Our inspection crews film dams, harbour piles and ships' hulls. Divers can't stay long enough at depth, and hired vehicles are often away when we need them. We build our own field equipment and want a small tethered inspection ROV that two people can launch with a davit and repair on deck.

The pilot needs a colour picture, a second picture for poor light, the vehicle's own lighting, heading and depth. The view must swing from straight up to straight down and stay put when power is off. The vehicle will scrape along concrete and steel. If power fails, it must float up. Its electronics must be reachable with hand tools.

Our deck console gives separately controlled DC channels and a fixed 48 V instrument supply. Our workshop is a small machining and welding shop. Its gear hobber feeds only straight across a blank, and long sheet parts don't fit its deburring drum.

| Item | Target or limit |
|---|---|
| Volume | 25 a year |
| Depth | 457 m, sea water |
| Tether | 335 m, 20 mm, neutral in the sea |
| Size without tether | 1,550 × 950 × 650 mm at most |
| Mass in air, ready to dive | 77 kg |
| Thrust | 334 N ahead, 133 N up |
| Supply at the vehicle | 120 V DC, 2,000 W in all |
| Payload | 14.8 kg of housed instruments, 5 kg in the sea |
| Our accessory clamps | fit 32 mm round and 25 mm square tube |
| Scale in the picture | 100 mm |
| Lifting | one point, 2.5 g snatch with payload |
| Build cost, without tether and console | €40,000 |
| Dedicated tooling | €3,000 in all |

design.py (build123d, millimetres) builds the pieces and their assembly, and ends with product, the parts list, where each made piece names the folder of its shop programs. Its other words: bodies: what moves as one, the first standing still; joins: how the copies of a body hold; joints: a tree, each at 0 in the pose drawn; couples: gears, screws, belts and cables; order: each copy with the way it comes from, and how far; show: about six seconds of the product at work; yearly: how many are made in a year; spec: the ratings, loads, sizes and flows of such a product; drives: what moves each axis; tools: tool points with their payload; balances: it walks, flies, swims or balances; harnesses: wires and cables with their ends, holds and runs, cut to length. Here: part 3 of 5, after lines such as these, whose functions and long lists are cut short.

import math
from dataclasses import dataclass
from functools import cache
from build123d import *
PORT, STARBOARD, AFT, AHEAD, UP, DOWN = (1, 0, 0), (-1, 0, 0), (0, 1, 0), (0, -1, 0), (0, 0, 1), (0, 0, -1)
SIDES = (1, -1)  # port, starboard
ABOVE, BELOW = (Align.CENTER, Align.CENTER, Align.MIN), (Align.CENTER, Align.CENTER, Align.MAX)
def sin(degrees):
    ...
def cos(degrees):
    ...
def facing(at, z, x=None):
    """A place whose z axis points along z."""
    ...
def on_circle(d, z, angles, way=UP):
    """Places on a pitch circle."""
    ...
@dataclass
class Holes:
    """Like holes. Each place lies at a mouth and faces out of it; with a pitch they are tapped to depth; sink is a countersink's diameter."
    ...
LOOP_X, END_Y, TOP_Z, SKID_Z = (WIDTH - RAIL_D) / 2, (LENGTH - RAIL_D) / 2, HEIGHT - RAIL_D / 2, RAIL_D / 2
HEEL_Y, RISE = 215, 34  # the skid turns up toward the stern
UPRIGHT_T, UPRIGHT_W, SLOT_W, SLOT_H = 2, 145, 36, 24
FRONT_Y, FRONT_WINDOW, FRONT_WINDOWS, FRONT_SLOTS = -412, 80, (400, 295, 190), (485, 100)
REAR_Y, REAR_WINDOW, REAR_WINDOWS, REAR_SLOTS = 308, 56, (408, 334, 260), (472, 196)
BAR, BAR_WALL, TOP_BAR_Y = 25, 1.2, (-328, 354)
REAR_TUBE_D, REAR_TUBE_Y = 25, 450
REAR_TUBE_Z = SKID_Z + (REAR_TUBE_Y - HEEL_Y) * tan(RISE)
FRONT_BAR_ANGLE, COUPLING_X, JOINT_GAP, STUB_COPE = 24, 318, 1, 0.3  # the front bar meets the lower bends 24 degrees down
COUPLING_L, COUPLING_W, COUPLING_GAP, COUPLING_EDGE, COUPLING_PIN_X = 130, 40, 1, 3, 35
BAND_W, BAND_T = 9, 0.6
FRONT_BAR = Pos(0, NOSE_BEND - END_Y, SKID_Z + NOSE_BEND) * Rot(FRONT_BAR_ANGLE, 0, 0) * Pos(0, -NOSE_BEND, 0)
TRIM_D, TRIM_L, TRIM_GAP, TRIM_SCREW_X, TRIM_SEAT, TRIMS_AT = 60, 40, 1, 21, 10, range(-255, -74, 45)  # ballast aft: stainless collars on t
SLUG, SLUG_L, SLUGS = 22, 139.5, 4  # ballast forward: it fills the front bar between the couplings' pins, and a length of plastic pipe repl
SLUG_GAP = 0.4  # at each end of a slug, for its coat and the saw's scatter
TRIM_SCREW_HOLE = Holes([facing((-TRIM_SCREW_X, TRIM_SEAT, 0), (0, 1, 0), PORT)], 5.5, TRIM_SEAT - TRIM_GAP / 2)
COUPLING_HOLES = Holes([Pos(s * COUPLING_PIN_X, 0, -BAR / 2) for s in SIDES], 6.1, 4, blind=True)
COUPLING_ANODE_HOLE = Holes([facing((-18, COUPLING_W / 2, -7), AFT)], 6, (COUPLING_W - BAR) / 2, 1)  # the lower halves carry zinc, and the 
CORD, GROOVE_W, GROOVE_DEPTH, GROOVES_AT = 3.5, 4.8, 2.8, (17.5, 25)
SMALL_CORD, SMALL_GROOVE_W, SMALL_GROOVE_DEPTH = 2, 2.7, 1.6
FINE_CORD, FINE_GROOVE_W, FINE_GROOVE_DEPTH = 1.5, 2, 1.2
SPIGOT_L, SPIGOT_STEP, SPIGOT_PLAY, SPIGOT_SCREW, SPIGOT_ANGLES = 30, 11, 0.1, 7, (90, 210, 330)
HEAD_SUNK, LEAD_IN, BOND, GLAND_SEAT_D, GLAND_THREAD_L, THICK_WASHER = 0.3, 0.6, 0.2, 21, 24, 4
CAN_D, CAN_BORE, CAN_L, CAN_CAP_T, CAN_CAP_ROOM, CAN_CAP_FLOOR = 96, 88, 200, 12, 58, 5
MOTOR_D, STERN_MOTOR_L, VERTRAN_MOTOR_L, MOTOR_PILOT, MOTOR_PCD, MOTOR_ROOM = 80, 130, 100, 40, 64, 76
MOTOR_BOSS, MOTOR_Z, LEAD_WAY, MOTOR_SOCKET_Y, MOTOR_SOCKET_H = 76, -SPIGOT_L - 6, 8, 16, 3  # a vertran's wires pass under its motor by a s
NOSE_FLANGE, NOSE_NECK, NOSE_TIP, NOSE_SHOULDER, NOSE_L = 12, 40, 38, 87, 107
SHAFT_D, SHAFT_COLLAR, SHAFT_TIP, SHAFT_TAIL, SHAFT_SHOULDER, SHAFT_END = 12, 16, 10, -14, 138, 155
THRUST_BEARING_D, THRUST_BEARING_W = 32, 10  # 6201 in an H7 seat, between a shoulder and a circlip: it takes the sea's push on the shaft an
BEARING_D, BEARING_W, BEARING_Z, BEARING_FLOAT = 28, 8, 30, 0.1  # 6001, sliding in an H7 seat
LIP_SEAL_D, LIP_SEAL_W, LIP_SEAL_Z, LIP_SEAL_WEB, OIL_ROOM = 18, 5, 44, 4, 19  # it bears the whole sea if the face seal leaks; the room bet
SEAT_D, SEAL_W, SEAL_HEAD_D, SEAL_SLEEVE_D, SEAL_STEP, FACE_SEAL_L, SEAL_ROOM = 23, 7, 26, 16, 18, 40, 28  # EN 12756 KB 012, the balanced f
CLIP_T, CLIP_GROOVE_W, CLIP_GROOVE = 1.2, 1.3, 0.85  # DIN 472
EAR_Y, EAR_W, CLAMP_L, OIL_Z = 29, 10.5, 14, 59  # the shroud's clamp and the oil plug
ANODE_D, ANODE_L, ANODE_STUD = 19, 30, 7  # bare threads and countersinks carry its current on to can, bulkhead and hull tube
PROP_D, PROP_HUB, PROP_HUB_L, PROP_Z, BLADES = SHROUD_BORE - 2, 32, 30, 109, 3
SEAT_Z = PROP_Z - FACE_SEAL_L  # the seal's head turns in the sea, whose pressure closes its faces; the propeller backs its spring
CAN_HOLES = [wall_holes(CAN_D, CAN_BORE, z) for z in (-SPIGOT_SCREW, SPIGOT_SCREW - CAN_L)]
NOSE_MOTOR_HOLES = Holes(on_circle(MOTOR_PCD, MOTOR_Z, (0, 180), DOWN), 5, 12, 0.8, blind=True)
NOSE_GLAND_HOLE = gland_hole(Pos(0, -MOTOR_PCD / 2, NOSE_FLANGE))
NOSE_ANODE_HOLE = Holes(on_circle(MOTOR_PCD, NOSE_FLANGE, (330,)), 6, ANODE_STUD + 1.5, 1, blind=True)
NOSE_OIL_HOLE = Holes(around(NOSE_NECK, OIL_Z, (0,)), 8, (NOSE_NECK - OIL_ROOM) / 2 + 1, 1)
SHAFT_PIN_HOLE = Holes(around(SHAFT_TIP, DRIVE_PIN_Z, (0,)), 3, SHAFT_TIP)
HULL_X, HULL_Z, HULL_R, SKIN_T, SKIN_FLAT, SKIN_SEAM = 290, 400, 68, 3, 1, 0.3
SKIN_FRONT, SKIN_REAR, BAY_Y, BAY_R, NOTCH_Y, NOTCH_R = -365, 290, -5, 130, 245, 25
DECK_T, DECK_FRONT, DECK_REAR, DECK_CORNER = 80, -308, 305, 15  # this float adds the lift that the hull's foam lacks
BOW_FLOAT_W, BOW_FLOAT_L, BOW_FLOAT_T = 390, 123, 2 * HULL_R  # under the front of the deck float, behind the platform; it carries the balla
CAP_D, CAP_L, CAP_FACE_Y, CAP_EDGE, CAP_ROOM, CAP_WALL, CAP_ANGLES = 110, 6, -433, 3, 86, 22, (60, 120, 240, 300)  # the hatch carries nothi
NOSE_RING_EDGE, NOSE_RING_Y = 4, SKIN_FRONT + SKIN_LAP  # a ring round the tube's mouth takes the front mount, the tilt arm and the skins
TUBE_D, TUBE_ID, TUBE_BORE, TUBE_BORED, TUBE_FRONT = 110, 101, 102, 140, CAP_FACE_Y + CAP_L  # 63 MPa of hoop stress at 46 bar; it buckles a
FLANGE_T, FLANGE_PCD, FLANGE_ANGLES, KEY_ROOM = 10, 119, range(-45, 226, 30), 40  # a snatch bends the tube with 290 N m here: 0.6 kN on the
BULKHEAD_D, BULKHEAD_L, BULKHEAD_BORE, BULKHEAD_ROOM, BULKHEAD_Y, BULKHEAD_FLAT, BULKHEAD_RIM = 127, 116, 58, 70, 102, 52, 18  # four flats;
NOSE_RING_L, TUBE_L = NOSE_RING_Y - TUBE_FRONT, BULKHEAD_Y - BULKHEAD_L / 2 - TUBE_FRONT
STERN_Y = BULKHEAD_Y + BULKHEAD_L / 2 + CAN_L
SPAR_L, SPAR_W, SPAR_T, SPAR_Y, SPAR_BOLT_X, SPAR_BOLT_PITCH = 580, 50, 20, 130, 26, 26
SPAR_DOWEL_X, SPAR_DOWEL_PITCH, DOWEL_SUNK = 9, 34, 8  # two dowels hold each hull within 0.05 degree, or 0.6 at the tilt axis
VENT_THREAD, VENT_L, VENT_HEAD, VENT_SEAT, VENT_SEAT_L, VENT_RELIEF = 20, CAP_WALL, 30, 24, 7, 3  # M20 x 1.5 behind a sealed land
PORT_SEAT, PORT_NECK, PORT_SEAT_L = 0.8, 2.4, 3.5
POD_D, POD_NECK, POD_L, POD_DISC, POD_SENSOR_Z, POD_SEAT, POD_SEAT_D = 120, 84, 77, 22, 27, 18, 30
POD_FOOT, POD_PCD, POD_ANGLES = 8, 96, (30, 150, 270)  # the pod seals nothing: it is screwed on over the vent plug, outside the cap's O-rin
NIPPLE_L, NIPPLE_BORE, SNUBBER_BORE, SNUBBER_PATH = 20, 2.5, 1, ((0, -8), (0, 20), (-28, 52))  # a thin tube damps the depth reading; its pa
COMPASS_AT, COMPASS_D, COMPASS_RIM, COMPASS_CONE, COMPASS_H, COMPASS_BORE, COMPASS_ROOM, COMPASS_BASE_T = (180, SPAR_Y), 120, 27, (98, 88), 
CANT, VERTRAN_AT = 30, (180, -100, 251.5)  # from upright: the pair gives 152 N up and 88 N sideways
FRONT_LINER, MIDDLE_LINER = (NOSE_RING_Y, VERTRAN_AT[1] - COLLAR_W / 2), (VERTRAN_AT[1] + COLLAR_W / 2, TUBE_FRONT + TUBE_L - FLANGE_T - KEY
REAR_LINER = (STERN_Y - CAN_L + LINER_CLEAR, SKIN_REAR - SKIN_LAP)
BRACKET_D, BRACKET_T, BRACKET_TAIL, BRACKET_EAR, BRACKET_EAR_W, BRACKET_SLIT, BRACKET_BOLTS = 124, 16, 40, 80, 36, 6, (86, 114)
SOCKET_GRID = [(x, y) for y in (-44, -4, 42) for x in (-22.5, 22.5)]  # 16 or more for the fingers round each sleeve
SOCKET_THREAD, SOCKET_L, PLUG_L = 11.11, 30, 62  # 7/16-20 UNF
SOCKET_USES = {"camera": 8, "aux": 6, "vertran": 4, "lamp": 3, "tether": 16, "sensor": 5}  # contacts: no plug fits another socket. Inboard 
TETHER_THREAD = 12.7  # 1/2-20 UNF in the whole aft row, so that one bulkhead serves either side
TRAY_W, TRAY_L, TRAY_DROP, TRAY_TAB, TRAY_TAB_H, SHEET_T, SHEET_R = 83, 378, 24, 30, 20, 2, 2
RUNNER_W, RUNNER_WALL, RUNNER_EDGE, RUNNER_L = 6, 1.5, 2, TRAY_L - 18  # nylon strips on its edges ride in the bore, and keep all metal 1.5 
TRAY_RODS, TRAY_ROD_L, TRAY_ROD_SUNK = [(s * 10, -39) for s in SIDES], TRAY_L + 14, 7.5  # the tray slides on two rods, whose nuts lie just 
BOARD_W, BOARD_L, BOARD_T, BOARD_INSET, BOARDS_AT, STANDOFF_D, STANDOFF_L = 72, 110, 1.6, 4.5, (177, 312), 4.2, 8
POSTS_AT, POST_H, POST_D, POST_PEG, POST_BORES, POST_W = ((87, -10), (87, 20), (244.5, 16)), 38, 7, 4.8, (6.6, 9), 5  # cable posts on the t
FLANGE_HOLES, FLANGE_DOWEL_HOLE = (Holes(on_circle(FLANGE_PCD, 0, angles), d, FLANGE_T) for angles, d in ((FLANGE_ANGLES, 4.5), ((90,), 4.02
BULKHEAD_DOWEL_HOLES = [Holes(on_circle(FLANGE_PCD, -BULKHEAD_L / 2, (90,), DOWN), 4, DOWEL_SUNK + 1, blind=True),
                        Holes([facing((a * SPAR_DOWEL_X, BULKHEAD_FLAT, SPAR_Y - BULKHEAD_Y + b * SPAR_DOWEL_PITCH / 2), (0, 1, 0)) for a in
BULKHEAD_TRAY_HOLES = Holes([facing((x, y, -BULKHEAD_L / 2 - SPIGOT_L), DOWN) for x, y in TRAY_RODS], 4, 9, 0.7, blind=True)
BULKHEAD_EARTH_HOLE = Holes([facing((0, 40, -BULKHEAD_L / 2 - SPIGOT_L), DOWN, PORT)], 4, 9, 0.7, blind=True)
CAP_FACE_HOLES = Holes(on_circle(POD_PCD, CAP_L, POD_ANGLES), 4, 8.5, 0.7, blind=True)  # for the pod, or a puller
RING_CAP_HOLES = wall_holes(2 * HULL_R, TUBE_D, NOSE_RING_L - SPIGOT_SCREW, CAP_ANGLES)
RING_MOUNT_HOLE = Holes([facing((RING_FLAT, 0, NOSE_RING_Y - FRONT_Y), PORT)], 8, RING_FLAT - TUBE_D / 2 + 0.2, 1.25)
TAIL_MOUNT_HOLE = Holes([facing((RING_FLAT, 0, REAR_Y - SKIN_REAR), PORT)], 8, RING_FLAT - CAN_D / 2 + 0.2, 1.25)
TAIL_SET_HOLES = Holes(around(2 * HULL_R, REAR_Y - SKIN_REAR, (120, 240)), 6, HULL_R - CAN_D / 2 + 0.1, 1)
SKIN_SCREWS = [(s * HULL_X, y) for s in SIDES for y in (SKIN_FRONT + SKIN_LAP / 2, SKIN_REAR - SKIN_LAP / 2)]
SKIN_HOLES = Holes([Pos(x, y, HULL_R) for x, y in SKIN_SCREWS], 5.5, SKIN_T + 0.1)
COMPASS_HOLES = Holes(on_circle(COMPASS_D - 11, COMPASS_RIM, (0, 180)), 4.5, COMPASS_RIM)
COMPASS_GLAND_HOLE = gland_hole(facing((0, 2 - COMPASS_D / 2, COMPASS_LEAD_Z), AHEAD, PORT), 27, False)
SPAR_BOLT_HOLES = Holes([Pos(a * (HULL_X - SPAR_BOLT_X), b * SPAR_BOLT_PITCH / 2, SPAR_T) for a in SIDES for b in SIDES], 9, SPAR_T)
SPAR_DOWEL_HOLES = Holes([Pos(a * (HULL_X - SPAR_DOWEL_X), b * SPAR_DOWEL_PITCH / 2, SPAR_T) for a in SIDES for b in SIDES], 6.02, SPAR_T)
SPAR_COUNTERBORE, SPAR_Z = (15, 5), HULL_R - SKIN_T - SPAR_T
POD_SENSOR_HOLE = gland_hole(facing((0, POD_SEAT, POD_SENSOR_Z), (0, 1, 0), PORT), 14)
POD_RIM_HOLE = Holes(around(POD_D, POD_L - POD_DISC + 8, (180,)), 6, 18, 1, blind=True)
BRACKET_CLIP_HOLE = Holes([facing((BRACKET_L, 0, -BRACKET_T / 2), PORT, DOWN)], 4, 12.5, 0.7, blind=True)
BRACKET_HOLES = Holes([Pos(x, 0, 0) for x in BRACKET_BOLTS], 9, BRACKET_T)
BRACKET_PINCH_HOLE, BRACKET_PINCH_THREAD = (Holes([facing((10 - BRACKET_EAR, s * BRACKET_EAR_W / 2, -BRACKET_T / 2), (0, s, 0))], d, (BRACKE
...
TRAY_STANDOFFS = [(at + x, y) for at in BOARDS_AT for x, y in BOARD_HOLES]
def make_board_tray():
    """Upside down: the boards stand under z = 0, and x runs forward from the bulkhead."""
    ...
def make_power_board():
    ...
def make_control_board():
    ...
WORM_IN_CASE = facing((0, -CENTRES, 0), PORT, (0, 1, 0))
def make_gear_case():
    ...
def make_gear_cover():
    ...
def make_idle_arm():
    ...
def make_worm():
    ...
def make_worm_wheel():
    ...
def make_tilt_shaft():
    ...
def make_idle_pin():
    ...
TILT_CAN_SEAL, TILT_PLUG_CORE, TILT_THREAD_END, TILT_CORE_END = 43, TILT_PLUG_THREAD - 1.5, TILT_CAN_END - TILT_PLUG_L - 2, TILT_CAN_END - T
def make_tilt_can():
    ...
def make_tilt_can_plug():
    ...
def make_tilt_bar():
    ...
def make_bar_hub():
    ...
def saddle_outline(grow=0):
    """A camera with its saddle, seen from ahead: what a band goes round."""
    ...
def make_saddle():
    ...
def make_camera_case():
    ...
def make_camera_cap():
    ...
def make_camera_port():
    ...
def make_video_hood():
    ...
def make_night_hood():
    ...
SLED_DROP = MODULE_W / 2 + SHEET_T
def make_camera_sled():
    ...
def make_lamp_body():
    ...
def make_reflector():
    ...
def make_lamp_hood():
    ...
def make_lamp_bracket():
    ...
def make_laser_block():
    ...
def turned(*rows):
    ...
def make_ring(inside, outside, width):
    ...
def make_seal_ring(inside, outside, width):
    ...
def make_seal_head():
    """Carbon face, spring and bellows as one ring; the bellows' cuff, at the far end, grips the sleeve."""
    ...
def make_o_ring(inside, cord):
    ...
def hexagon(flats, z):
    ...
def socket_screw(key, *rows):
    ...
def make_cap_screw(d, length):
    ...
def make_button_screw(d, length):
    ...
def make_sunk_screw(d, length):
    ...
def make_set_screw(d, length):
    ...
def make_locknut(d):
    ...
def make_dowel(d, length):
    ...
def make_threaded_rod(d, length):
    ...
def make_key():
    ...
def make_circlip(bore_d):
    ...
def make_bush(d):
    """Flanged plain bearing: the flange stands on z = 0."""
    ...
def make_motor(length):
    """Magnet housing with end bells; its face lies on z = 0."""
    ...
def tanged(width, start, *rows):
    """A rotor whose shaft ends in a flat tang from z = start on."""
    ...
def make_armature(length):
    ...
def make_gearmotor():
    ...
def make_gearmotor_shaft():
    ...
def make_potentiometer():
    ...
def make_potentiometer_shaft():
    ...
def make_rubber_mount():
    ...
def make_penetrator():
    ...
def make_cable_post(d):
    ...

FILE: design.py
def make_tray_runner():
    """A channel along z that grips a sheet's edge at x = 0."""
    with BuildPart() as runner:
        with BuildSketch() as section:
            with Locations((RUNNER_WALL, 0)):
                Rectangle(RUNNER_W, SHEET_T + 2 * RUNNER_WALL, align=(Align.MAX, Align.CENTER))
            fillet(section.vertices().group_by(Axis.X)[-1], RUNNER_EDGE)
            Rectangle(RUNNER_W, SHEET_T, align=(Align.MAX, Align.CENTER), mode=Mode.SUBTRACT)
        extrude(amount=RUNNER_L / 2, both=True)
    return runner.part


def make_wave_washer():
    return make_ring(LAMP_BORE - 8, LAMP_BORE - 0.5, WAVE_H)  # the room that its waves fill as fitted


def clip_ring(d):
    return facing((CLIP_REACH, 0, d / 2 + 0.1 + BAND_T), AFT)


def make_p_clip(d):
    with BuildPart() as clip:
        with Locations(((CLIP_REACH - 5) / 2, 0, 0)):
            Box(CLIP_REACH + 5, CLIP_W, 2 * BAND_T, align=ABOVE)
        with Locations(clip_ring(d)):
            Cylinder(d / 2 + 0.1 + BAND_T, CLIP_W)
        bore(d + 0.2, -CLIP_W, CLIP_W, clip_ring(d))
        bore(4.3, 0, 2 * BAND_T)
    return clip.part


def make_chafe_tape():
    with BuildPart() as tape:
        extrude(box_section(BAR + 1.2, BAR + 1.2, 0.6, 0), TAPE_W / 2, both=True)
    return tape.part


def make_blanking_plug():
    return socket_screw(6, (0, -12), (12, -12), (12, 0), (17, 0), (17, 3, 0.5), (0, 3))


def make_anode():
    return turned((0, -ANODE_STUD), (6, -ANODE_STUD, 0.6), (6, 0), (ANODE_D, 0), (ANODE_D, ANODE_L, -3), (0, ANODE_L))


def make_dog_screw():
    return socket_screw(3, (0, -16), (4, -16), (4, -13), (6, -13), (6, 0), (0, 0))


def make_compensator():
    return turned((3, -11), (10, -11), (10, 1), (32, 1, 1), (32, 32, -3), (0, 32), (0, 0), (3, 0))


def make_fill_valve():
    with BuildPart() as valve:
        revolve(half_section((0, -9), (8, -9, 0.6), (8, 0.5), (8.5, 0.5), (8.5, 14, -2), (0, 14)), Axis.Z)
        extrude(hexagon(11, 0.5), 4)
        bore(2.5, -9, 6)
    return valve.part


def make_spring_pin():
    return turned((3.6, 0), (6.08, 0, 0.6), (6.08, TILT_BAR_H, 0.6), (3.6, TILT_BAR_H))  # as fitted; free, it is slit and 6.4 across


def make_socket(thread, body=15.5, flats=19):
    with BuildPart() as socket:
        revolve(half_section((0, -SOCKET_L), (thread, -SOCKET_L), (thread, 0), (body, 0), (body, 24, 1), (0, 24)), Axis.Z)
        extrude(hexagon(flats, 0), 6)
    return socket.part


def make_plug(body=15.5, sleeve=22):
    return turned((body - 0.4, 8), (sleeve, 8, 1), (sleeve, 42, 2), (body - 0.5, 42), (body - 3.5, PLUG_L), (0, PLUG_L), (0, 24), (body - 0.4, 24))


def make_eye_bolt():
    with BuildPart() as eye:
        with Locations(facing((0, 0, EYE_H), PORT)):
            Torus(EYE_D / 2, EYE_WIRE / 2)
        cut_box((-EYE_D, EYE_D), (-EYE_D, EYE_D), (-EYE_WIRE, 1))
        revolve(half_section((0, -EYE_SHANK), (EYE_THREAD, -EYE_SHANK), (EYE_THREAD, 0), (EYE_COLLAR, 0), (EYE_COLLAR, 5), (20, 10), (0, 10)), Axis.Z)
    return eye.part


def make_shackle():
    """The origin lies in the middle of its pin."""
    half, straight = (SHACKLE_W + SHACKLE_D) / 2, SHACKLE_L + (SHACKLE_D - SHACKLE_W) / 2
    with BuildPart() as shackle:
        with BuildLine(Plane.XZ) as bow:
            Line((half, 0), (half, straight))
            ThreePointArc((half, straight), (0, straight + half), (-half, straight))
            Line((-half, straight), (-half, 0))
        with BuildSketch(Plane((half, 0, 0))):
            Circle(SHACKLE_D / 2)
        sweep(path=bow.line)
        with Locations(*[facing((side * half, 0, 0), PORT) for side in SIDES]):
            Cylinder(SHACKLE_D, SHACKLE_D + 1)
        bore(SHACKLE_D, -SHACKLE_HALF, SHACKLE_HALF, facing((0, 0, 0), PORT))
    return shackle.part


def make_shackle_pin():
    return tanged(4, SHACKLE_HALF + 3, (0, -SHACKLE_HALF), (SHACKLE_D, -SHACKLE_HALF, 0.6), (SHACKLE_D, SHACKLE_HALF), (16, SHACKLE_HALF), (16, SHACKLE_HALF + 13, -4), (0, SHACKLE_HALF + 13))


def make_tether_grip():
    """Woven sleeve round the tether, with a leg that ends in a thimble about the origin."""
    points, half = [at - SHACKLE.position for at in GRIP_PATH], SHACKLE_W / 2 - 0.5
    with BuildPart() as grip:
        with BuildLine() as sleeve:
            FilletPolyline(*points, radius=150)
        with BuildSketch(Plane(points[0], z_dir=points[1] - points[0])):
            Circle(GRIP_D / 2)
        sweep(path=sleeve.line)
        with BuildLine() as leg:
            ThreePointArc(Plane(SHACKLE).z_dir * (ROPE_EYE_D / 2 - 2), (10, 62, 48), points[0] + (0, 0, 26))
        with BuildSketch(Plane(leg.line @ 0, z_dir=leg.line % 0)):
            Circle(GRIP_LEG / 2)
        sweep(path=leg.line)
        with Locations(facing((0, 0, 0), PORT)):
            add(turned((SHACKLE_D + 0.2, -half), (ROPE_EYE_D, -half, -5), (ROPE_EYE_D, half, -5), (SHACKLE_D + 0.2, half)))
        with BuildLine() as way:
            FilletPolyline(points[0] * 1.5 - points[1] * 0.5, *points[1:-1], points[-1] * 1.1 - points[-2] * 0.1, radius=150)
        with BuildSketch(Plane(points[0] * 1.5 - points[1] * 0.5, z_dir=points[1] - points[0])):
            Circle(TETHER_D / 2 + 0.2)  # the weave draws tight under load
        sweep(path=way.line, mode=Mode.SUBTRACT)
    return grip.part


def make_grip_whipping():
    return turned((TETHER_D + 0.4, 0), (GRIP_D - 2, 0), (TETHER_D + 4, WHIPPING_L), (TETHER_D + 1.5, WHIPPING_L))


def make_transponder():
    return turned((0, 0), (BEACON_D, 0, -4), (BEACON_D, BEACON_L, -8), (30, BEACON_L), (30, BEACON_L + 12), (38, BEACON_L + 12), (38, BEACON_L + 48, -12), (0, BEACON_L + 48))


def make_tether_splice():
    return turned((0, -SPLICE_L / 2), (TETHER_D + 4, -SPLICE_L / 2), (SPLICE_D, 14 - SPLICE_L / 2), (SPLICE_D, SPLICE_L / 2, -4), (0, SPLICE_L / 2))


def make_inline_connector():
    half = INLINE_L / 2
    return turned((0, -half), (9, -half), (INLINE_D, 8 - half), (INLINE_D, half - 8), (9, half), (0, half))


def make_locking_sleeve():
    with BuildPart() as sleeve:
        revolve(half_section((INLINE_D, -SLEEVE_L / 2), (SLEEVE_D, -SLEEVE_L / 2, 2), (SLEEVE_D, SLEEVE_L / 2, 2), (INLINE_D, SLEEVE_L / 2)), Axis.Z)
        with PolarLocations(SLEEVE_D / 2, 10, 18):
            Box(3, 4, SLEEVE_L, mode=Mode.SUBTRACT)
    return sleeve.part


def tie_outline(d, grow, gap=0, drop=0):
    """The way of a tie round a bar and a round thing of diameter d on its +x side, with a gap between them and the thing's middle shifted by drop along +y."""
    reach, ends = (BAR + d) / 2 + gap, []
    for side in SIDES:
        corner = Vector(BAR / 2 - reach, BAR / 2 - side * drop)
        touch = math.degrees(math.atan2(corner.Y, corner.X) - math.acos(d / 2 / corner.length))
        ends.append((reach + d / 2 * cos(touch), drop + side * d / 2 * sin(touch)))
    with BuildSketch() as outline:
        with BuildLine():
            Polyline(ends[0], *[(a * BAR / 2, b * BAR / 2) for a, b in ((1, 1), (-1, 1), (-1, -1), (1, -1))], ends[1])
            ThreePointArc(ends[1], (reach + d / 2, drop), ends[0])
        make_face()
        if grow:
            offset(amount=grow)
    return outline.sketch


def make_tie(d, gap=0, drop=0):
    with BuildPart() as tie:
        extrude(tie_outline(d, TIE_T, gap, drop), TIE_W / 2, both=True)
        extrude(tie_outline(d, 0, gap, drop), TIE_W, both=True, mode=Mode.SUBTRACT)
    return tie.part


def band_screw(place):
    """The worm housing of a band clamp, lying on the band along x."""
    with Locations(place):
        Box(11, BAND_W, 5.5, align=ABOVE)
        Box(11, BAND_W - 2 * BAND_T, 5.5 - BAND_T, align=ABOVE, mode=Mode.SUBTRACT)
    with Locations(place * facing((-5, 0, 2.45), PORT)):
        Cylinder(2.55, 15, align=ABOVE)


def make_coupling_band():
    with BuildPart() as band:
        with BuildSketch():
            RectangleRounded(COUPLING_W + 2 * BAND_T, COUPLING_W + 2 * BAND_T, COUPLING_EDGE + BAND_T)
            RectangleRounded(COUPLING_W, COUPLING_W, COUPLING_EDGE, mode=Mode.SUBTRACT)
        extrude(amount=BAND_W / 2, both=True)
        band_screw(facing((0, COUPLING_W / 2 + BAND_T, 0), (0, 1, 0), PORT))
    return band.part


def make_camera_band():
    with BuildPart() as band:
        for grow, mode in ((BAND_T, Mode.ADD), (0, Mode.SUBTRACT)):
            with BuildSketch():
                add(saddle_outline(grow))
                with Locations((0, SADDLE_TOP - 1 + grow)):
                    Rectangle(2 * CAMERA_D, 10, align=(Align.CENTER, Align.MIN), mode=Mode.SUBTRACT)
            extrude(amount=BAND_W / 2, both=True, mode=mode)
        band_screw(facing((CAMERA_D / 2 + BAND_T, 22, 0), PORT, (0, -1, 0)))
    return band.part


MODULE_HOLES = Holes([facing((0, -MODULE_W / 2, SPIGOT_L - CAMERA_L + x), (0, -1, 0)) for x in MODULE_SCREWS], 3, 7, 0.5)


def make_camera_module(length):
    with BuildPart() as module:
        with BuildSketch(Plane.XY.offset(MODULE_FRONT - length)):
            RectangleRounded(MODULE_W, MODULE_W, 5)
        extrude(amount=length - 20)
        revolve(half_section((0, MODULE_FRONT - 20), (40, MODULE_FRONT - 20), (40, MODULE_FRONT, 1), (34, MODULE_FRONT), (28, MODULE_FRONT - 5), (14, MODULE_FRONT - 2, -12), (0, MODULE_FRONT - 2)), Axis.Z)
        drill(MODULE_HOLES)
    return module.part


def make_lamp_holder():
    with BuildPart() as holder:
        revolve(half_section((0, -HOLDER_L), (HOLDER_D, -HOLDER_L), (HOLDER_D, -HOLDER_FLANGE_T), (HOLDER_FLANGE, -HOLDER_FLANGE_T), (HOLDER_FLANGE, 0), (0, 0)), Axis.Z)
        drill(Holes(on_circle(6.35, 0, (0, 180)), 1.25, 8))  # GY6.35
        drill(Holes(on_circle(HOLDER_PCD, 0, (90, 270)), 3.2, HOLDER_FLANGE_T))
    return holder.part


def make_bulb():
    with BuildPart() as bulb:
        revolve(half_section((0, 0), (12, 0), (12, 8), (15, 12), (15, BULB_H, -6), (0, BULB_H)), Axis.Z)
        with Locations(*on_circle(6.35, 0, (0, 180))):
            Cylinder(1.25 / 2, 7.5, align=BELOW)
    return bulb.part


def make_laser():
    with BuildPart() as laser:
        revolve(half_section((0, -LASER_L / 2), (LASER_D, -LASER_L / 2, 2), (LASER_D, LASER_L / 2, 0.5), (8, LASER_L / 2), (8, LASER_L / 2 - 2), (0, LASER_L / 2 - 2)), Axis.Z)
        with Locations(*on_circle(LASER_D - 6, LASER_L / 2, range(45, 360, 90))):
            Cylinder(1.5, 1, align=ABOVE)  # the heads of its bezel's screws
    return laser.part


SENSOR_L, COMPASS_MODULE_D, COMPASS_MODULE_H = 62, 40, 18


def make_depth_sensor():
    return turned((0, -12), (12, -12), (12, 0), (24, 0), (24, SENSOR_L - 16), (11, SENSOR_L), (0, SENSOR_L))


def make_nipple():
    with BuildPart() as nipple:
        revolve(half_section((0, -8), (8, -8), (8, 0), (10, 0), (10, 10), (5, 12), (4, NIPPLE_L), (0, NIPPLE_L)), Axis.Z)
        extrude(hexagon(17, 0), 5)
        bore(NIPPLE_BORE, -8, NIPPLE_L)
    return nipple.part


def make_snubber_tube():
    with BuildPart() as tube:
        with BuildLine(Plane.YZ) as path:
            FilletPolyline(*SNUBBER_PATH, radius=40)
        with BuildSketch(Plane.XY.offset(SNUBBER_PATH[0][1])):
            Circle((NIPPLE_BORE - 0.1) / 2)
            Circle(SNUBBER_BORE / 2, mode=Mode.SUBTRACT)
        sweep(path=path.line)
    return tube.part


# ==== Where the copies lie: port before starboard, stern thrusters before vertrans

def each(frames, *places):
    return [frame * place for frame in frames for place in places]


def up(z):
    return Pos(0, 0, z)


def mouths(*sets, lift=0):
    return [place * up(lift) for holes in sets for place in holes.places]


def grooves(z, way):
    return [up(z + way * at) for at in GROOVES_AT]


FLIP = Rot(180, 0, 0)
BULKHEADS = [facing((s * HULL_X, BULKHEAD_Y, HULL_Z), AFT, STARBOARD) for s in SIDES]
TUBES = each(BULKHEADS, up(-BULKHEAD_L / 2))
CAPS = [facing((s * HULL_X, TUBE_FRONT, HULL_Z), AHEAD, PORT) for s in SIDES]
NOSE_RINGS = [facing((s * HULL_X, NOSE_RING_Y, HULL_Z), AHEAD, (s, 0, 0)) for s in SIDES]
TAILS = [facing((s * HULL_X, SKIN_REAR, HULL_Z), AFT, (s, 0, 0)) for s in SIDES]
TRAYS = [facing((s * HULL_X, BULKHEAD_Y - BULKHEAD_L / 2 - SPIGOT_L, HULL_Z - TRAY_DROP), DOWN, AHEAD) for s in SIDES]
POWER_BOARDS, CONTROL_BOARDS = (each(TRAYS, Pos(at, 0, SHEET_T - STANDOFF_L) * FLIP) for at in BOARDS_AT)
HEAVY_POSTS, SIGNAL_POSTS = (each(TRAYS, *[Pos(x, y, 0) * FLIP for x, y in spots]) for spots in (POSTS_AT[:1], POSTS_AT[1:]))
STERNS = [facing((s * HULL_X, STERN_Y, HULL_Z), AFT, STARBOARD) for s in SIDES]
BRACKETS = [facing((s * VERTRAN_AT[0], *VERTRAN_AT[1:]), (-s * sin(CANT), 0, cos(CANT)), (s * cos(CANT), 0, sin(CANT))) for s in SIDES]
VERTRANS = [frame * Rot(0, 0, 90 + 90 * s) for frame, s in zip(BRACKETS, SIDES)]  # the penetrator lies aft
THRUSTERS = STERNS + VERTRANS
CAN_CAPS = each(VERTRANS, up(-CAN_L) * Rot(0, 180, 0))
SKINS = [up(HULL_Z), up(HULL_Z) * Rot(0, 180, 0)]
LEAD_CLIPS, WHIP_CLIPS = ([facing((x, y, HULL_Z - HULL_R), DOWN, (0, way, 0)) for x, y in SKIN_SCREWS[first::2]] for first, way in ((0, 1), (1, -1)))
LEAD_CLIPS += each(BRACKETS, *BRACKET_CLIP_HOLE.places)
SPAR = Pos(0, SPAR_Y, HULL_Z + SPAR_Z)
LIFT_ARM = facing((0, 0, HULL_Z + SPAR_Z + SPAR_T), PORT, AFT)
COMPASS = Pos(*COMPASS_AT, HULL_Z + HULL_R)
POD = CAPS[1] * up(CAP_L)
FRONT_HANGERS, REAR_HANGERS = ([facing((s * (LOOP_X - UPRIGHT_T / 2), y, HULL_Z), (s, 0, 0), UP) for s in SIDES] for y in (FRONT_Y, REAR_Y))
COUPLINGS = [FRONT_BAR * Pos(s * COUPLING_X, 0, 0) for s in SIDES]
TRIMS = each([Pos(x, REAR_TUBE_Y, REAR_TUBE_Z) * Rot(0, 0, 90) for x in TRIMS_AT], up(0), Rot(0, 180, 0))
TRIM_HALVES = each(TRIMS, facing((0, 0, 0), AFT, PORT))
CASE, IDLE = (facing((s * CASE_X, TILT_Y, TILT_Z), PORT, AFT) for s in SIDES)
WORM = CASE * WORM_IN_CASE
TILT = Pos(0, TILT_Y, TILT_Z)
HUBS = [TILT * facing((s * LAMP_X, 0, 0), PORT, AFT) for s in SIDES]
LAMPS = [TILT * facing((s * LAMP_X, -TILT_BAR_W / 2 - LAMP_BRACKET_T, LAMP_Z), AHEAD, PORT) for s in SIDES]
CUTOUTS = each(LAMPS, CUTOUT_HOLE.places[0] * Pos((CUTOUT_HOLE.d - CUTOUT_D - BOND) / 2, 0, -0.5) * FLIP)
CAMERAS = [TILT * facing((s * CAMERA_X, CAMERA_Y, CAMERA_Z), AHEAD, PORT) for s in SIDES]
SADDLES = [TILT * facing((s * CAMERA_X, b * SADDLE_Y, CAMERA_Z), (0, b, 0), (-b, 0, 0)) for s in SIDES for b in SIDES]
LASER_BLOCK = TILT * facing((LASER_X, LASER_BLOCK_Y, TILT_BAR_H / 2), AHEAD, PORT)
LASERS = [LASER_BLOCK * Pos(s * LASER_PITCH / 2, LASER_Z, -4) for s in SIDES]
SPLICE_REACH, SLEEVE_REACH = (BAR + SPLICE_D) / 2, (BAR + SLEEVE_D) / 2
SPLICE = facing((SPLICE_X, TOP_BAR_Y[1] - SPLICE_REACH, TOP_Z - TIE_DROP), PORT, AHEAD)
SLEEVE = facing((SLEEVE_X, TOP_BAR_Y[0] - SLEEVE_REACH, TOP_Z - TIE_DROP), PORT, AHEAD)
STAY = facing((BEACON_X, TOP_BAR_Y[1], TOP_Z - BAR / 2), AHEAD, DOWN)
SOCKETS = {use: [facing((s * (HULL_X + x), BULKHEAD_Y + y, HULL_Z - BULKHEAD_FLAT), DOWN, PORT) for s in SIDES] for use, (x, y) in zip(SOCKET_USES, SOCKET_GRID)}
SHROUDS = each(THRUSTERS, up(NOSE_SHOULDER))
MOTORS = each(THRUSTERS, up(MOTOR_Z))
SHAFT_BEARINGS, WORM_BEARINGS = each(THRUSTERS, up(BEARING_Z)), each([WORM], up(-WORM_SPAN - BEARING_W), up(WORM_SPAN))
PENETRATORS = (each(VERTRANS, *NOSE_GLAND_HOLE.places) + each(CAMERAS, up(-CAMERA_L - CAMERA_CAP_T) * FLIP) + each(LAMPS, up(LAMP_TAIL) * FLIP)
               + [WORM * up(TILT_CAN_END + TILT_PLUG_T), COMPASS * COMPASS_GLAND_HOLE.places[0]])

if __name__ == "__main__":
    side_loop = make_side_loop()
    front_upright = make_front_upright()
    rear_upright = make_rear_upright()
    top_bar = make_top_bar()
    rear_tube = make_rear_tube()
    bar_stub = make_bar_stub()
    beacon_stay = make_beacon_stay()
    front_bar = make_front_bar()
    coupling_half = make_coupling_half()
    coupling_pin = make_dowel(6, 32)
    coupling_band = make_coupling_band()
    trim_weight = make_trim_weight()
    trim_screw = make_cap_screw(5, 20)
    ballast_slug = make_ballast_slug()
    chafe_tape = make_chafe_tape()
    front_hanger = make_front_hanger()
    rear_hanger = make_rear_hanger()
    hanger_screw = make_button_screw(6, 16)
    rubber_mount = make_rubber_mount()
    front_mount_bolt = make_cap_screw(8, 35)
    rear_mount_bolt = make_cap_screw(8, 35)
    mount_washer = make_ring(8.4, 21, THICK_WASHER)
    motor_can = make_motor_can()
    thruster_nose = make_thruster_nose()
    can_cap = make_can_cap()
    can_screw = make_sunk_screw(4, 12)
    can_seal = make_o_ring(82, CORD)
    propeller_shaft = make_propeller_shaft()
    shaft_bearing_inner = make_ring(SHAFT_D, 17.1, BEARING_W)
    shaft_bearing_outer = make_ring(17.5, BEARING_D, BEARING_W)
    thrust_bearing_inner = make_ring(SHAFT_D, 18.4, THRUST_BEARING_W)
    thrust_bearing_outer = make_ring(18.8, THRUST_BEARING_D, THRUST_BEARING_W)
    bearing_circlip = make_circlip(THRUST_BEARING_D)
    lip_seal = make_seal_ring(SHAFT_D - RUNNING, LIP_SEAL_D, LIP_SEAL_W)
    seal_sleeve = make_seal_sleeve()
    sleeve_seal = make_o_ring(SHAFT_TIP, FINE_CORD)
    seal_head = make_seal_head()
    seal_seat = make_seal_ring(SHAFT_D + 1, SEAT_D + 0.09, SEAL_W)
    oil_plug = make_set_screw(8, 8)

    stern_motor = make_motor(STERN_MOTOR_L)
    stern_armature = make_armature(STERN_MOTOR_L)
    vertran_motor = make_motor(VERTRAN_MOTOR_L)
    vertran_armature = make_armature(VERTRAN_MOTOR_L)
    motor_bolt = make_cap_screw(5, 110)
    heat_sleeve = make_heat_sleeve()
    anode = make_anode()
    blanking_plug = make_blanking_plug()
    shroud = make_shroud()
    shroud_screw = make_cap_screw(4, 16)
    shroud_nut = make_locknut(4)
    drive_pin = make_dowel(3, 24)
    left_stern_propeller = make_left_stern_propeller()
    right_stern_propeller = make_right_stern_propeller()
    left_vertran_propeller = make_left_vertran_propeller()
    right_vertran_propeller = make_right_vertran_propeller()
    propeller_washer = make_ring(8.4, 21, THICK_WASHER)
    propeller_nut = make_locknut(8)
    vertran_collar = make_vertran_collar()
    vertran_bracket = make_vertran_bracket()
    vertran_fairing = make_vertran_fairing()
    bracket_bolt = make_cap_screw(8, 30)
    pinch_screw = make_cap_screw(6, 35)
    bulkhead = make_bulkhead()
    hull_tube = make_hull_tube()
    hull_screw = make_cap_screw(4, 20)
    flange_dowel = make_dowel(4, 16)
    nose_ring = make_nose_ring()
    front_cap_screw = make_sunk_screw(4, 25)
    hull_seal = make_o_ring(96, CORD)
    front_cap = make_front_cap()
    vent_plug = make_vent_plug()
    vent_seal = make_o_ring(20, SMALL_CORD)
    sensor_pod = make_sensor_pod()
    depth_sensor = make_depth_sensor()
    nipple = make_nipple()
    snubber_tube = make_snubber_tube()
    pod_screw = make_button_screw(6, 16)
    pod_bolt = make_cap_screw(4, 16)
    pod_washer = make_ring(4.3, 9, 0.8)
    tail_ring = make_tail_ring()
    tail_set_screw = make_set_screw(6, 12)
    board_tray = make_board_tray()
    tray_runner = make_tray_runner()
    tray_rod = make_threaded_rod(4, TRAY_ROD_L)
    tray_nut = make_locknut(4)
    earth_washer = make_ring(4.3, 8, 0.5)
    earth_screw = make_cap_screw(4, 8)
    standoff = make_ring(3, 4.2, STANDOFF_L)
    cable_post = make_cable_post(POST_BORES[0])
    signal_post = make_cable_post(POST_BORES[1])
    power_board = make_power_board()
    control_board = make_control_board()
    board_screw = make_cap_screw(3, 8)
    tether_socket = make_socket(TETHER_THREAD, 22, 25)
    tether_plug = make_plug(22, 35)
    power_socket = make_socket(SOCKET_THREAD)
    power_plug = make_plug()
    signal_socket = make_socket(SOCKET_THREAD)
    signal_plug = make_plug()
    lamp_socket = make_socket(SOCKET_THREAD)
    lamp_plug = make_plug()
    camera_socket = make_socket(SOCKET_THREAD)
    camera_plug = make_plug()
    sensor_socket = make_socket(TETHER_THREAD)
    sensor_plug = make_plug()
    spar = make_spar()
    spar_bolt = make_button_screw(8, 20)
    spar_dowel = make_dowel(6, 20)
    foam_core = make_foam_core()
    front_liner = make_front_liner()
    middle_liner = make_middle_liner()
    rear_liner = make_rear_liner()
    upper_skin = make_upper_skin()
    lower_skin = make_lower_skin()
    lead_clip = make_p_clip(LEAD_D)
    whip_clip = make_p_clip(WHIP_D)
    skin_screw = make_button_screw(4, 12)
    port_float = make_port_float()
    starboard_float = make_starboard_float()
    deck_float = make_deck_float()
    bow_float = make_bow_float()
    lifting_arm = make_lifting_arm()
    lifting_arm_bolt = make_cap_screw(8, 45)
    eye_bolt = make_eye_bolt()
    compass_housing = make_compass_housing()
    compass_base = make_compass_base()
    compass_seal = make_o_ring(68, SMALL_CORD)
    compass = make_ring(0, COMPASS_MODULE_D, COMPASS_MODULE_H)
    compass_screw = make_cap_screw(4, 35)
    penetrator = make_penetrator()
    gear_case = make_gear_case()
    gear_cover = make_gear_cover()
    cover_seal = make_o_ring(78, SMALL_CORD)
    cover_screw = make_cap_screw(4, 16)
    idle_arm = make_idle_arm()
    arm_bolt = make_cap_screw(6, 45)
    arm_washer = make_ring(6.4, 12, 1.6)
    pivot_bush = make_bush(PIVOT_D)
    cover_bush = make_bush(OUTER_JOURNAL)
    tilt_seal = make_seal_ring(PIVOT_D - RUNNING, TILT_SEAL_D, TILT_SEAL_W)
    tilt_shaft = make_tilt_shaft()
    worm_wheel = make_worm_wheel()
    key = make_key()
    idle_pin = make_idle_pin()
    worm = make_worm()
    worm_bearing_inner = make_ring(WORM_JOURNAL, 15.1, BEARING_W)
    worm_bearing_outer = make_ring(15.5, WORM_BEARING_D, BEARING_W)
    tilt_can = make_tilt_can()
    tilt_can_seal = make_o_ring(32, SMALL_CORD)
    tilt_can_plug = make_tilt_can_plug()
    tilt_plug_seal = make_o_ring(29, SMALL_CORD)
    gearmotor = make_gearmotor()
    gearmotor_shaft = make_gearmotor_shaft()
    gearmotor_screw = make_cap_screw(3, 8)
    potentiometer = make_potentiometer()
    potentiometer_shaft = make_potentiometer_shaft()
    potentiometer_seal = make_o_ring(9, FINE_CORD)
    potentiometer_screw = make_cap_screw(3, 10)
    dog_screw = make_dog_screw()
    compensator = make_compensator()
    fill_valve = make_fill_valve()
    lamp_set_screw = make_set_screw(5, 6)
    laser_set_screw = make_set_screw(5, 10)
    tilt_bar = make_tilt_bar()
    bar_hub = make_bar_hub()
    hub_pin = make_spring_pin()
    saddle = make_saddle()
    saddle_screw = make_cap_screw(5, 16)
    camera_band = make_camera_band()
    camera_case = make_camera_case()
    camera_cap = make_camera_cap()
    camera_screw = make_sunk_screw(4, 16)
    camera_seal = make_o_ring(58, CORD)
    port_seal = make_o_ring(65, SMALL_CORD)
    camera_port = make_camera_port()
    video_hood = make_video_hood()
    night_hood = make_night_hood()
    camera_sled = make_camera_sled()
    sled_screw = make_cap_screw(3, 8)
    video_module = make_camera_module(ZOOM_L)
    night_module = make_camera_module(NIGHT_L)
    lamp_bracket = make_lamp_bracket()
    lamp_screw = make_cap_screw(5, 25)
    lamp_washer = make_ring(5.3, 10, 1)
    lamp_body = make_lamp_body()
    lamp_holder = make_lamp_holder()
    holder_washer = make_ring(3.2, 6, 0.4)
    holder_screw = make_cap_screw(3, 8)
    bulb = make_bulb()
    reflector = make_reflector()
    wave_washer = make_wave_washer()
    lamp_cutout = make_dowel(CUTOUT_D, CUTOUT_L)
    lamp_seal = make_o_ring(51, SMALL_CORD)
    lamp_glass = make_ring(0, GLASS_D, GLASS_T)
    lamp_hood = make_lamp_hood()
    laser_block = make_laser_block()
    laser = make_laser()
    transponder = make_transponder()
    beacon_tie = make_tie(BEACON_D)
    shackle = make_shackle()
    shackle_pin = make_shackle_pin()
    tether_grip = make_tether_grip()
    grip_whipping = make_grip_whipping()
    tether_splice = make_tether_splice()
    splice_tie = make_tie(SPLICE_D, drop=TIE_DROP)
    inline_connector = make_inline_connector()
    locking_sleeve = make_locking_sleeve()
    connector_tie = make_tie(INLINE_D, (SLEEVE_D - INLINE_D) / 2, TIE_DROP)
    assembly = Compound(children=[
        *[place * side_loop for place in [Pos(s * LOOP_X, 0, 0) for s in SIDES]],  # Side loop
        *[place * front_upright for place in [facing((s * LOOP_X - UPRIGHT_T / 2, FRONT_Y, 0), PORT, AFT) for s in SIDES]],  # Front upright
        *[place * rear_upright for place in [facing((s * LOOP_X - UPRIGHT_T / 2, REAR_Y, 0), PORT, AFT) for s in SIDES]],  # Rear upright
        *[place * top_bar for place in [facing((0, y, TOP_Z), AFT, PORT) for y in TOP_BAR_Y]],  # Top bar
        facing((0, REAR_TUBE_Y, REAR_TUBE_Z), (0, cos(RISE), sin(RISE)), PORT) * rear_tube,  # Rear tube-1
        *[place * bar_stub for place in [FRONT_BAR * Rot(0, 90 - 90 * s, 0) * Pos(LOOP_X, 0, 0) for s in SIDES]],  # Bar stub
        STAY * beacon_stay,  # Beacon stay-1
        FRONT_BAR * front_bar,  # Front bar-1
        *[place * coupling_half for place in each(COUPLINGS, up(0), Rot(0, 180, 0))],  # Coupling half
        *[place * coupling_pin for place in each(COUPLINGS, *mouths(COUPLING_HOLES, lift=-3.5))],  # Coupling pin
        *[place * coupling_band for place in each(COUPLINGS, facing((0, 0, 0), PORT, AFT))],  # Coupling band
        *[place * trim_weight for place in TRIM_HALVES],  # Trim weight
        *[place * trim_screw for place in each(TRIM_HALVES, *TRIM_SCREW_HOLE.places)],  # Trim screw
        *[place * ballast_slug for place in [FRONT_BAR * Pos((k - (SLUGS - 1) / 2) * (SLUG_L + SLUG_GAP), 0, 0) for k in range(SLUGS)]],  # Ballast slug
        *[place * chafe_tape for place in [FRONT_BAR * Pos(TAPE_X, 0, 0)] + [Pos(s * TOP_TAPE_X, TOP_BAR_Y[0], TOP_Z) for s in SIDES]],  # Chafe tape
        *[place * front_hanger for place in FRONT_HANGERS],  # Front hanger
        *[place * rear_hanger for place in REAR_HANGERS],  # Rear hanger
        *[place * hanger_screw for place in each(FRONT_HANGERS, *mouths(hanger_holes(FRONT_SLOTS)[0], lift=UPRIGHT_T)) + each(REAR_HANGERS, *mouths(hanger_holes(REAR_SLOTS)[0], lift=UPRIGHT_T))],  # Hanger screw
        *[place * rubber_mount for place in each(NOSE_RINGS, *RING_MOUNT_HOLE.places) + each(TAILS, *TAIL_MOUNT_HOLE.places)],  # Rubber mount
        *[place * front_mount_bolt for place in each(FRONT_HANGERS, up(THICK_WASHER))],  # Front mount bolt
        *[place * rear_mount_bolt for place in each(REAR_HANGERS, up(THICK_WASHER))],  # Rear mount bolt
        *[place * mount_washer for place in FRONT_HANGERS + REAR_HANGERS],  # Mount washer
        *[place * motor_can for place in THRUSTERS],  # Motor can
        *[place * thruster_nose for place in THRUSTERS],  # Thruster nose
        *[place * can_cap for place in CAN_CAPS],  # Can cap
        *[place * can_screw for place in each(THRUSTERS, *mouths(*CAN_HOLES, lift=-HEAD_SUNK))],  # Can screw
        *[place * can_seal for place in each(THRUSTERS, *grooves(0, -1), *grooves(-CAN_L, 1))],  # Can seal
        *[place * propeller_shaft for place in THRUSTERS],  # Propeller shaft
        *[place * shaft_bearing_inner for place in SHAFT_BEARINGS],  # Shaft bearing inner
        *[place * shaft_bearing_outer for place in SHAFT_BEARINGS],  # Shaft bearing outer
        *[place * thrust_bearing_inner for place in THRUSTERS],  # Thrust bearing inner
        *[place * thrust_bearing_outer for place in THRUSTERS],  # Thrust bearing outer
        *[place * bearing_circlip for place in each(THRUSTERS, up(-CLIP_T))],  # Bearing circlip
        *[place * lip_seal for place in each(THRUSTERS, up(LIP_SEAL_Z))],  # Lip seal
        *[place * seal_sleeve for place in THRUSTERS],  # Seal sleeve
        *[place * sleeve_seal for place in each(THRUSTERS, up(SLEEVE_SEAL_Z))],  # Sleeve seal
        *[place * seal_head for place in each(THRUSTERS, up(SEAT_Z + SEAL_W))],  # Seal head
        *[place * seal_seat for place in each(THRUSTERS, up(SEAT_Z))],  # Seal seat
        *[place * oil_plug for place in each(THRUSTERS, *mouths(NOSE_OIL_HOLE, lift=-0.5)) + each([WORM], *mouths(TILT_BLEED_HOLE, lift=2))],  # Oil plug
        *[place * stern_motor for place in MOTORS[:2]],  # Stern motor
        *[place * stern_armature for place in MOTORS[:2]],  # Stern armature
        *[place * vertran_motor for place in MOTORS[2:]],  # Vertran motor
        *[place * vertran_armature for place in MOTORS[2:]],  # Vertran armature
        *[place * motor_bolt for place in each(THRUSTERS, *mouths(NOSE_MOTOR_HOLES, lift=VERTRAN_MOTOR_L))],  # Motor bolt
        *[place * heat_sleeve for place in each(MOTORS[:2], up(-2))],  # Heat sleeve
        *[place * anode for place in each(THRUSTERS, *NOSE_ANODE_HOLE.places) + each(COUPLINGS, *COUPLING_ANODE_HOLE.places)],  # Anode
        *[place * blanking_plug for place in each(STERNS, *NOSE_GLAND_HOLE.places)],  # Blanking plug
        *[place * shroud for place in SHROUDS],  # Shroud
        *[place * shroud_screw for place in each(SHROUDS, SHROUD_CLAMP * up(EAR_W / 2))],  # Shroud screw
        *[place * shroud_nut for place in each(SHROUDS, SHROUD_CLAMP * FLIP * up(EAR_W / 2))],  # Shroud nut
        *[place * drive_pin for place in each(THRUSTERS, *mouths(SHAFT_PIN_HOLE, lift=-SHAFT_TIP / 2 - 12))],  # Drive pin
        THRUSTERS[0] * up(PROP_Z) * left_stern_propeller,  # Left stern propeller-1
        THRUSTERS[1] * up(PROP_Z) * right_stern_propeller,  # Right stern propeller-1
        THRUSTERS[2] * up(PROP_Z) * left_vertran_propeller,  # Left vertran propeller-1
        THRUSTERS[3] * up(PROP_Z) * right_vertran_propeller,  # Right vertran propeller-1
        *[place * propeller_washer for place in each(THRUSTERS, up(PROP_Z + PROP_HUB_L))],  # Propeller washer
        *[place * propeller_nut for place in each(THRUSTERS, up(PROP_Z + PROP_HUB_L + THICK_WASHER))],  # Propeller nut
        *[place * vertran_collar for place in [facing((s * HULL_X, VERTRAN_AT[1], HULL_Z), (0, -s, 0), (s, 0, 0)) for s in SIDES]],  # Vertran collar
        *[place * vertran_bracket for place in BRACKETS],  # Vertran bracket
        *[place * vertran_fairing for place in VERTRANS],  # Vertran fairing
        *[place * bracket_bolt for place in each(BRACKETS, *[place * FLIP * up(BRACKET_T) for place in BRACKET_HOLES.places])],  # Bracket bolt
        *[place * pinch_screw for place in each(BRACKETS, *BRACKET_PINCH_HOLE.places)],  # Pinch screw
        *[place * bulkhead for place in BULKHEADS],  # Bulkhead
        *[place * hull_tube for place in TUBES],  # Hull tube
        *[place * hull_screw for place in each(TUBES, *[place * FLIP for place in mouths(FLANGE_HOLES, lift=-FLANGE_T)])],  # Hull screw
        *[place * flange_dowel for place in each(BULKHEADS, *mouths(BULKHEAD_DOWEL_HOLES[0], lift=-DOWEL_SUNK))],  # Flange dowel
        *[place * nose_ring for place in NOSE_RINGS],  # Nose ring
        *[place * front_cap_screw for place in each(NOSE_RINGS, *mouths(RING_CAP_HOLES, lift=-HEAD_SUNK))],  # Front cap screw
        *[place * hull_seal for place in each(TUBES, *grooves(0, -1), *grooves(-TUBE_L, 1))],  # Hull seal
        *[place * front_cap for place in CAPS],  # Front cap
        *[place * vent_plug for place in each(CAPS, up(CAP_L))],  # Vent plug
        *[place * vent_seal for place in each(CAPS, up(CAP_L - VENT_SEAT_L / 2))],  # Vent seal
        POD * sensor_pod,  # Sensor pod-1
        *[place * pod_washer for place in each(CAPS[1:], *mouths(CAP_FACE_HOLES, lift=POD_FOOT))],  # Pod washer
        *[place * pod_bolt for place in each(CAPS[1:], *mouths(CAP_FACE_HOLES, lift=POD_FOOT + 0.8))],  # Pod bolt
        POD * POD_SENSOR_HOLE.places[0] * depth_sensor,  # Depth sensor-1
        POD * up(POD_L) * nipple,  # Nipple-1
        POD * up(POD_L + NIPPLE_L) * snubber_tube,  # Snubber tube-1
        POD * POD_RIM_HOLE.places[0] * pod_screw,  # Pod screw-1
        *[place * tail_ring for place in TAILS],  # Tail ring
        *[place * tail_set_screw for place in each(TAILS, *mouths(TAIL_SET_HOLES, lift=CAN_D / 2 + 12 - HULL_R))],  # Tail set screw
        *[place * board_tray for place in TRAYS],  # Board tray
        *[place * tray_runner for place in each(TRAYS, *[facing((TRAY_L / 2, s * TRAY_W / 2, SHEET_T / 2), PORT, (0, s, 0)) for s in SIDES])],  # Tray runner
        *[place * tray_rod for place in each(BULKHEADS, *mouths(BULKHEAD_TRAY_HOLES, lift=TRAY_ROD_L - TRAY_ROD_SUNK))],  # Tray rod
        *[place * tray_nut for place in each(BULKHEADS, *mouths(BULKHEAD_TRAY_HOLES, lift=TRAY_L))],  # Tray nut
        *[place * earth_washer for place in each(BULKHEADS, *BULKHEAD_EARTH_HOLE.places)],  # Earth washer
        *[place * earth_screw for place in each(BULKHEADS, *mouths(BULKHEAD_EARTH_HOLE, lift=1.3))],  # Earth screw
        *[place * standoff for place in each(TRAYS, *[Pos(x, y, SHEET_T) * FLIP for x, y in TRAY_STANDOFFS])],  # Standoff
        *[place * cable_post for place in HEAVY_POSTS],  # Cable post
        *[place * signal_post for place in SIGNAL_POSTS],  # Signal post
        *[place * power_board for place in POWER_BOARDS],  # Power board
        *[place * control_board for place in CONTROL_BOARDS],  # Control board
        *[place * board_screw for place in each(TRAYS, *[Pos(x, y, SHEET_T - STANDOFF_L - BOARD_T) * FLIP for x, y in TRAY_STANDOFFS])],  # Board screw
        *[place * tether_socket for place in SOCKETS["tether"]],  # Tether socket
        *[place * tether_plug for place in SOCKETS["tether"]],  # Tether plug
        *[place * power_socket for place in SOCKETS["vertran"]],  # Power socket
        *[place * power_plug for place in SOCKETS["vertran"]],  # Power plug
        *[place * signal_socket for place in SOCKETS["aux"]],  # Signal socket
        *[place * signal_plug for place in SOCKETS["aux"]],  # Signal plug
        *[place * lamp_socket for place in SOCKETS["lamp"]],  # Lamp socket
        *[place * lamp_plug for place in SOCKETS["lamp"]],  # Lamp plug
        *[place * camera_socket for place in SOCKETS["camera"]],  # Camera socket
        *[place * camera_plug for place in SOCKETS["camera"]],  # Camera plug
        *[place * sensor_socket for place in SOCKETS["sensor"]],  # Sensor socket
        *[place * sensor_plug for place in SOCKETS["sensor"]],  # Sensor plug
        SPAR * spar,  # Spar-1
        *[place * spar_bolt for place in each([SPAR], *mouths(SPAR_BOLT_HOLES, lift=-SPAR_COUNTERBORE[1]))],  # Spar bolt
        *[place * spar_dowel for place in each([SPAR], *mouths(SPAR_DOWEL_HOLES, lift=BULKHEAD_FLAT - DOWEL_SUNK - SPAR_Z - SPAR_T))],  # Spar dowel
        up(HULL_Z) * foam_core,  # Foam core-1
        *[place * front_liner for place in [facing((s * HULL_X, FRONT_LINER[0], HULL_Z), AFT) for s in SIDES]],  # Front liner
        *[place * middle_liner for place in [facing((s * HULL_X, MIDDLE_LINER[0], HULL_Z), AFT) for s in SIDES]],  # Middle liner
        *[place * rear_liner for place in [facing((s * HULL_X, REAR_LINER[0], HULL_Z), AFT) for s in SIDES]],  # Rear liner
        SKINS[0] * upper_skin,  # Upper skin-1
        SKINS[1] * lower_skin,  # Lower skin-1
        *[place * lead_clip for place in LEAD_CLIPS],  # Lead clip
        *[place * whip_clip for place in WHIP_CLIPS],  # Whip clip
        *[place * skin_screw for place in each(SKINS[:1], *SKIN_HOLES.places) + each(WHIP_CLIPS + LEAD_CLIPS, up(2 * BAND_T))],  # Skin screw
        Pos(HULL_X, 0, HULL_Z) * port_float,  # Port float-1
        Pos(-HULL_X, 0, HULL_Z) * starboard_float,  # Starboard float-1
        up(HULL_Z + HULL_R) * deck_float,  # Deck float-1
        Pos(0, DECK_FRONT + BOW_FLOAT_L / 2, HULL_Z + HULL_R) * FLIP * bow_float,  # Bow float-1
        LIFT_ARM * lifting_arm,  # Lifting arm-1
        *[place * lifting_arm_bolt for place in each([LIFT_ARM], *LIFT_ARM_HOLES.places)],  # Lifting arm bolt
        Pos(0, EYE_Y, EYE_FOOT) * eye_bolt,  # Eye bolt-1
        COMPASS * compass_housing,  # Compass housing-1
        COMPASS * compass_base,  # Compass base-1
        COMPASS * up(COMPASS_BASE_T / 2) * compass_seal,  # Compass seal-1
        COMPASS * up(COMPASS_BASE_T) * compass,  # Compass-1
        *[place * compass_screw for place in each([COMPASS], *COMPASS_HOLES.places)],  # Compass screw

        *[place * penetrator for place in PENETRATORS],  # Penetrator
        CASE * gear_case,  # Gear case-1
        CASE * gear_cover,  # Gear cover-1
        CASE * up((COVER_FROM + CASE_W / 2) / 2) * cover_seal,  # Cover seal-1
        *[place * cover_screw for place in each([CASE], *COVER_HOLES.places)],  # Cover screw
        IDLE * idle_arm,  # Idle arm-1
        *[place * arm_bolt for place in each([CASE], *[place * FLIP * up(CASE_W + 1.6) for place in ARM_HOLES.places]) + each([IDLE], *mouths(ARM_HOLES, lift=1.6))],  # Arm bolt
        *[place * arm_washer for place in each([CASE], *[place * FLIP * up(CASE_W) for place in ARM_HOLES.places]) + each([IDLE], *ARM_HOLES.places)],  # Arm washer
        *[place * pivot_bush for place in (CASE * up(POCKET_FLOOR), IDLE * up(CASE_W / 2))],  # Pivot bush
        CASE * up(COVER_FROM) * FLIP * cover_bush,  # Cover bush-1
        CASE * up(-CASE_W / 2) * tilt_seal,  # Tilt seal-1
        CASE * tilt_shaft,  # Tilt shaft-1
        CASE * Rot(0, 0, -90) * worm_wheel,  # Worm wheel-1
        CASE * facing((0, KEY_SUNK - WHEEL_BORE / 2, KEY_Z), (0, -1, 0), UP) * key,  # Key-1
        IDLE * FLIP * idle_pin,  # Idle pin-1
        WORM * worm,  # Worm-1
        *[place * worm_bearing_inner for place in WORM_BEARINGS],  # Worm bearing inner
        *[place * worm_bearing_outer for place in WORM_BEARINGS],  # Worm bearing outer
        WORM * tilt_can,  # Tilt can-1
        WORM * up(TILT_CAN_SEAL) * tilt_can_seal,  # Tilt can seal-1
        WORM * up(TILT_CAN_END) * tilt_can_plug,  # Tilt can plug-1
        WORM * up(TILT_CAN_END - PORT_SEAT_L / 2) * tilt_plug_seal,  # Tilt plug seal-1
        WORM * up(TILT_CAN_FLOOR) * FLIP * gearmotor,  # Gearmotor-1
        WORM * up(TILT_CAN_FLOOR) * FLIP * gearmotor_shaft,  # Gearmotor shaft-1
        *[place * gearmotor_screw for place in each([WORM], *TILT_CAN_HOLES.places)],  # Gearmotor screw
        CASE * up(CASE_W / 2 + COVER_T) * FLIP * potentiometer,  # Potentiometer-1
        CASE * up(CASE_W / 2 + COVER_T) * FLIP * potentiometer_shaft,  # Potentiometer shaft-1
        CASE * up(CASE_W / 2 + COVER_T - POT_PILOT_L / 2) * potentiometer_seal,  # Potentiometer seal-1
        *[place * potentiometer_screw for place in each([CASE], *mouths(COVER_POT_HOLES, lift=POT_FLANGE_T))],  # Potentiometer screw
        WORM * TILT_CAN_DIMPLE.places[0] * up(16 - TILT_CAN_DIMPLE.depth) * dog_screw,  # Dog screw-1
        CASE * CASE_OIL_HOLE.places[0] * compensator,  # Compensator-1
        CASE * CASE_FILL_HOLE.places[0] * fill_valve,  # Fill valve-1
        *[place * lamp_set_screw for place in each(LAMPS, *LAMP_SET_HOLE.places)],  # Lamp set screw
        *[place * laser_set_screw for place in each([LASER_BLOCK], *LASER_SET_HOLES.places)],  # Laser set screw
        TILT * tilt_bar,  # Tilt bar-1
        *[place * bar_hub for place in HUBS],  # Bar hub
        *[place * hub_pin for place in [TILT * Pos(s * LAMP_X, 0, -TILT_BAR_H / 2) for s in SIDES]],  # Hub pin
        *[place * saddle for place in SADDLES],  # Saddle
        *[place * saddle_screw for place in each(SADDLES, *mouths(SADDLE_HOLES, lift=TILT_BAR_WALL)) + each([LASER_BLOCK], *mouths(LASER_BLOCK_HOLES, lift=TILT_BAR_WALL))],  # Saddle screw
        *[place * camera_band for place in each(SADDLES, up(SADDLE_BAND))],  # Camera band
        *[place * camera_case for place in CAMERAS],  # Camera case
        *[place * camera_cap for place in each(CAMERAS, up(-CAMERA_L))],  # Camera cap
        *[place * camera_screw for place in each(CAMERAS, *mouths(CAMERA_HOLES, lift=-HEAD_SUNK))],  # Camera screw
        *[place * camera_seal for place in each(CAMERAS, *grooves(-CAMERA_L, 1))],  # Camera seal
        *[place * port_seal for place in each(CAMERAS, up(-PORT_SUNK / 2))],  # Port seal
        *[place * camera_port for place in CAMERAS],  # Camera port
        CAMERAS[0] * video_hood,  # Video hood-1
        CAMERAS[1] * night_hood,  # Night hood-1
        *[place * camera_sled for place in each(CAMERAS, facing((0, -SLED_DROP, SPIGOT_L - CAMERA_L), (0, 1, 0), UP))],  # Camera sled
        *[place * sled_screw for place in each(CAMERAS, *each([up(-CAMERA_L)], *mouths(CAMERA_SLED_HOLES, lift=SHEET_T)), *mouths(MODULE_HOLES, lift=SHEET_T))],  # Sled screw
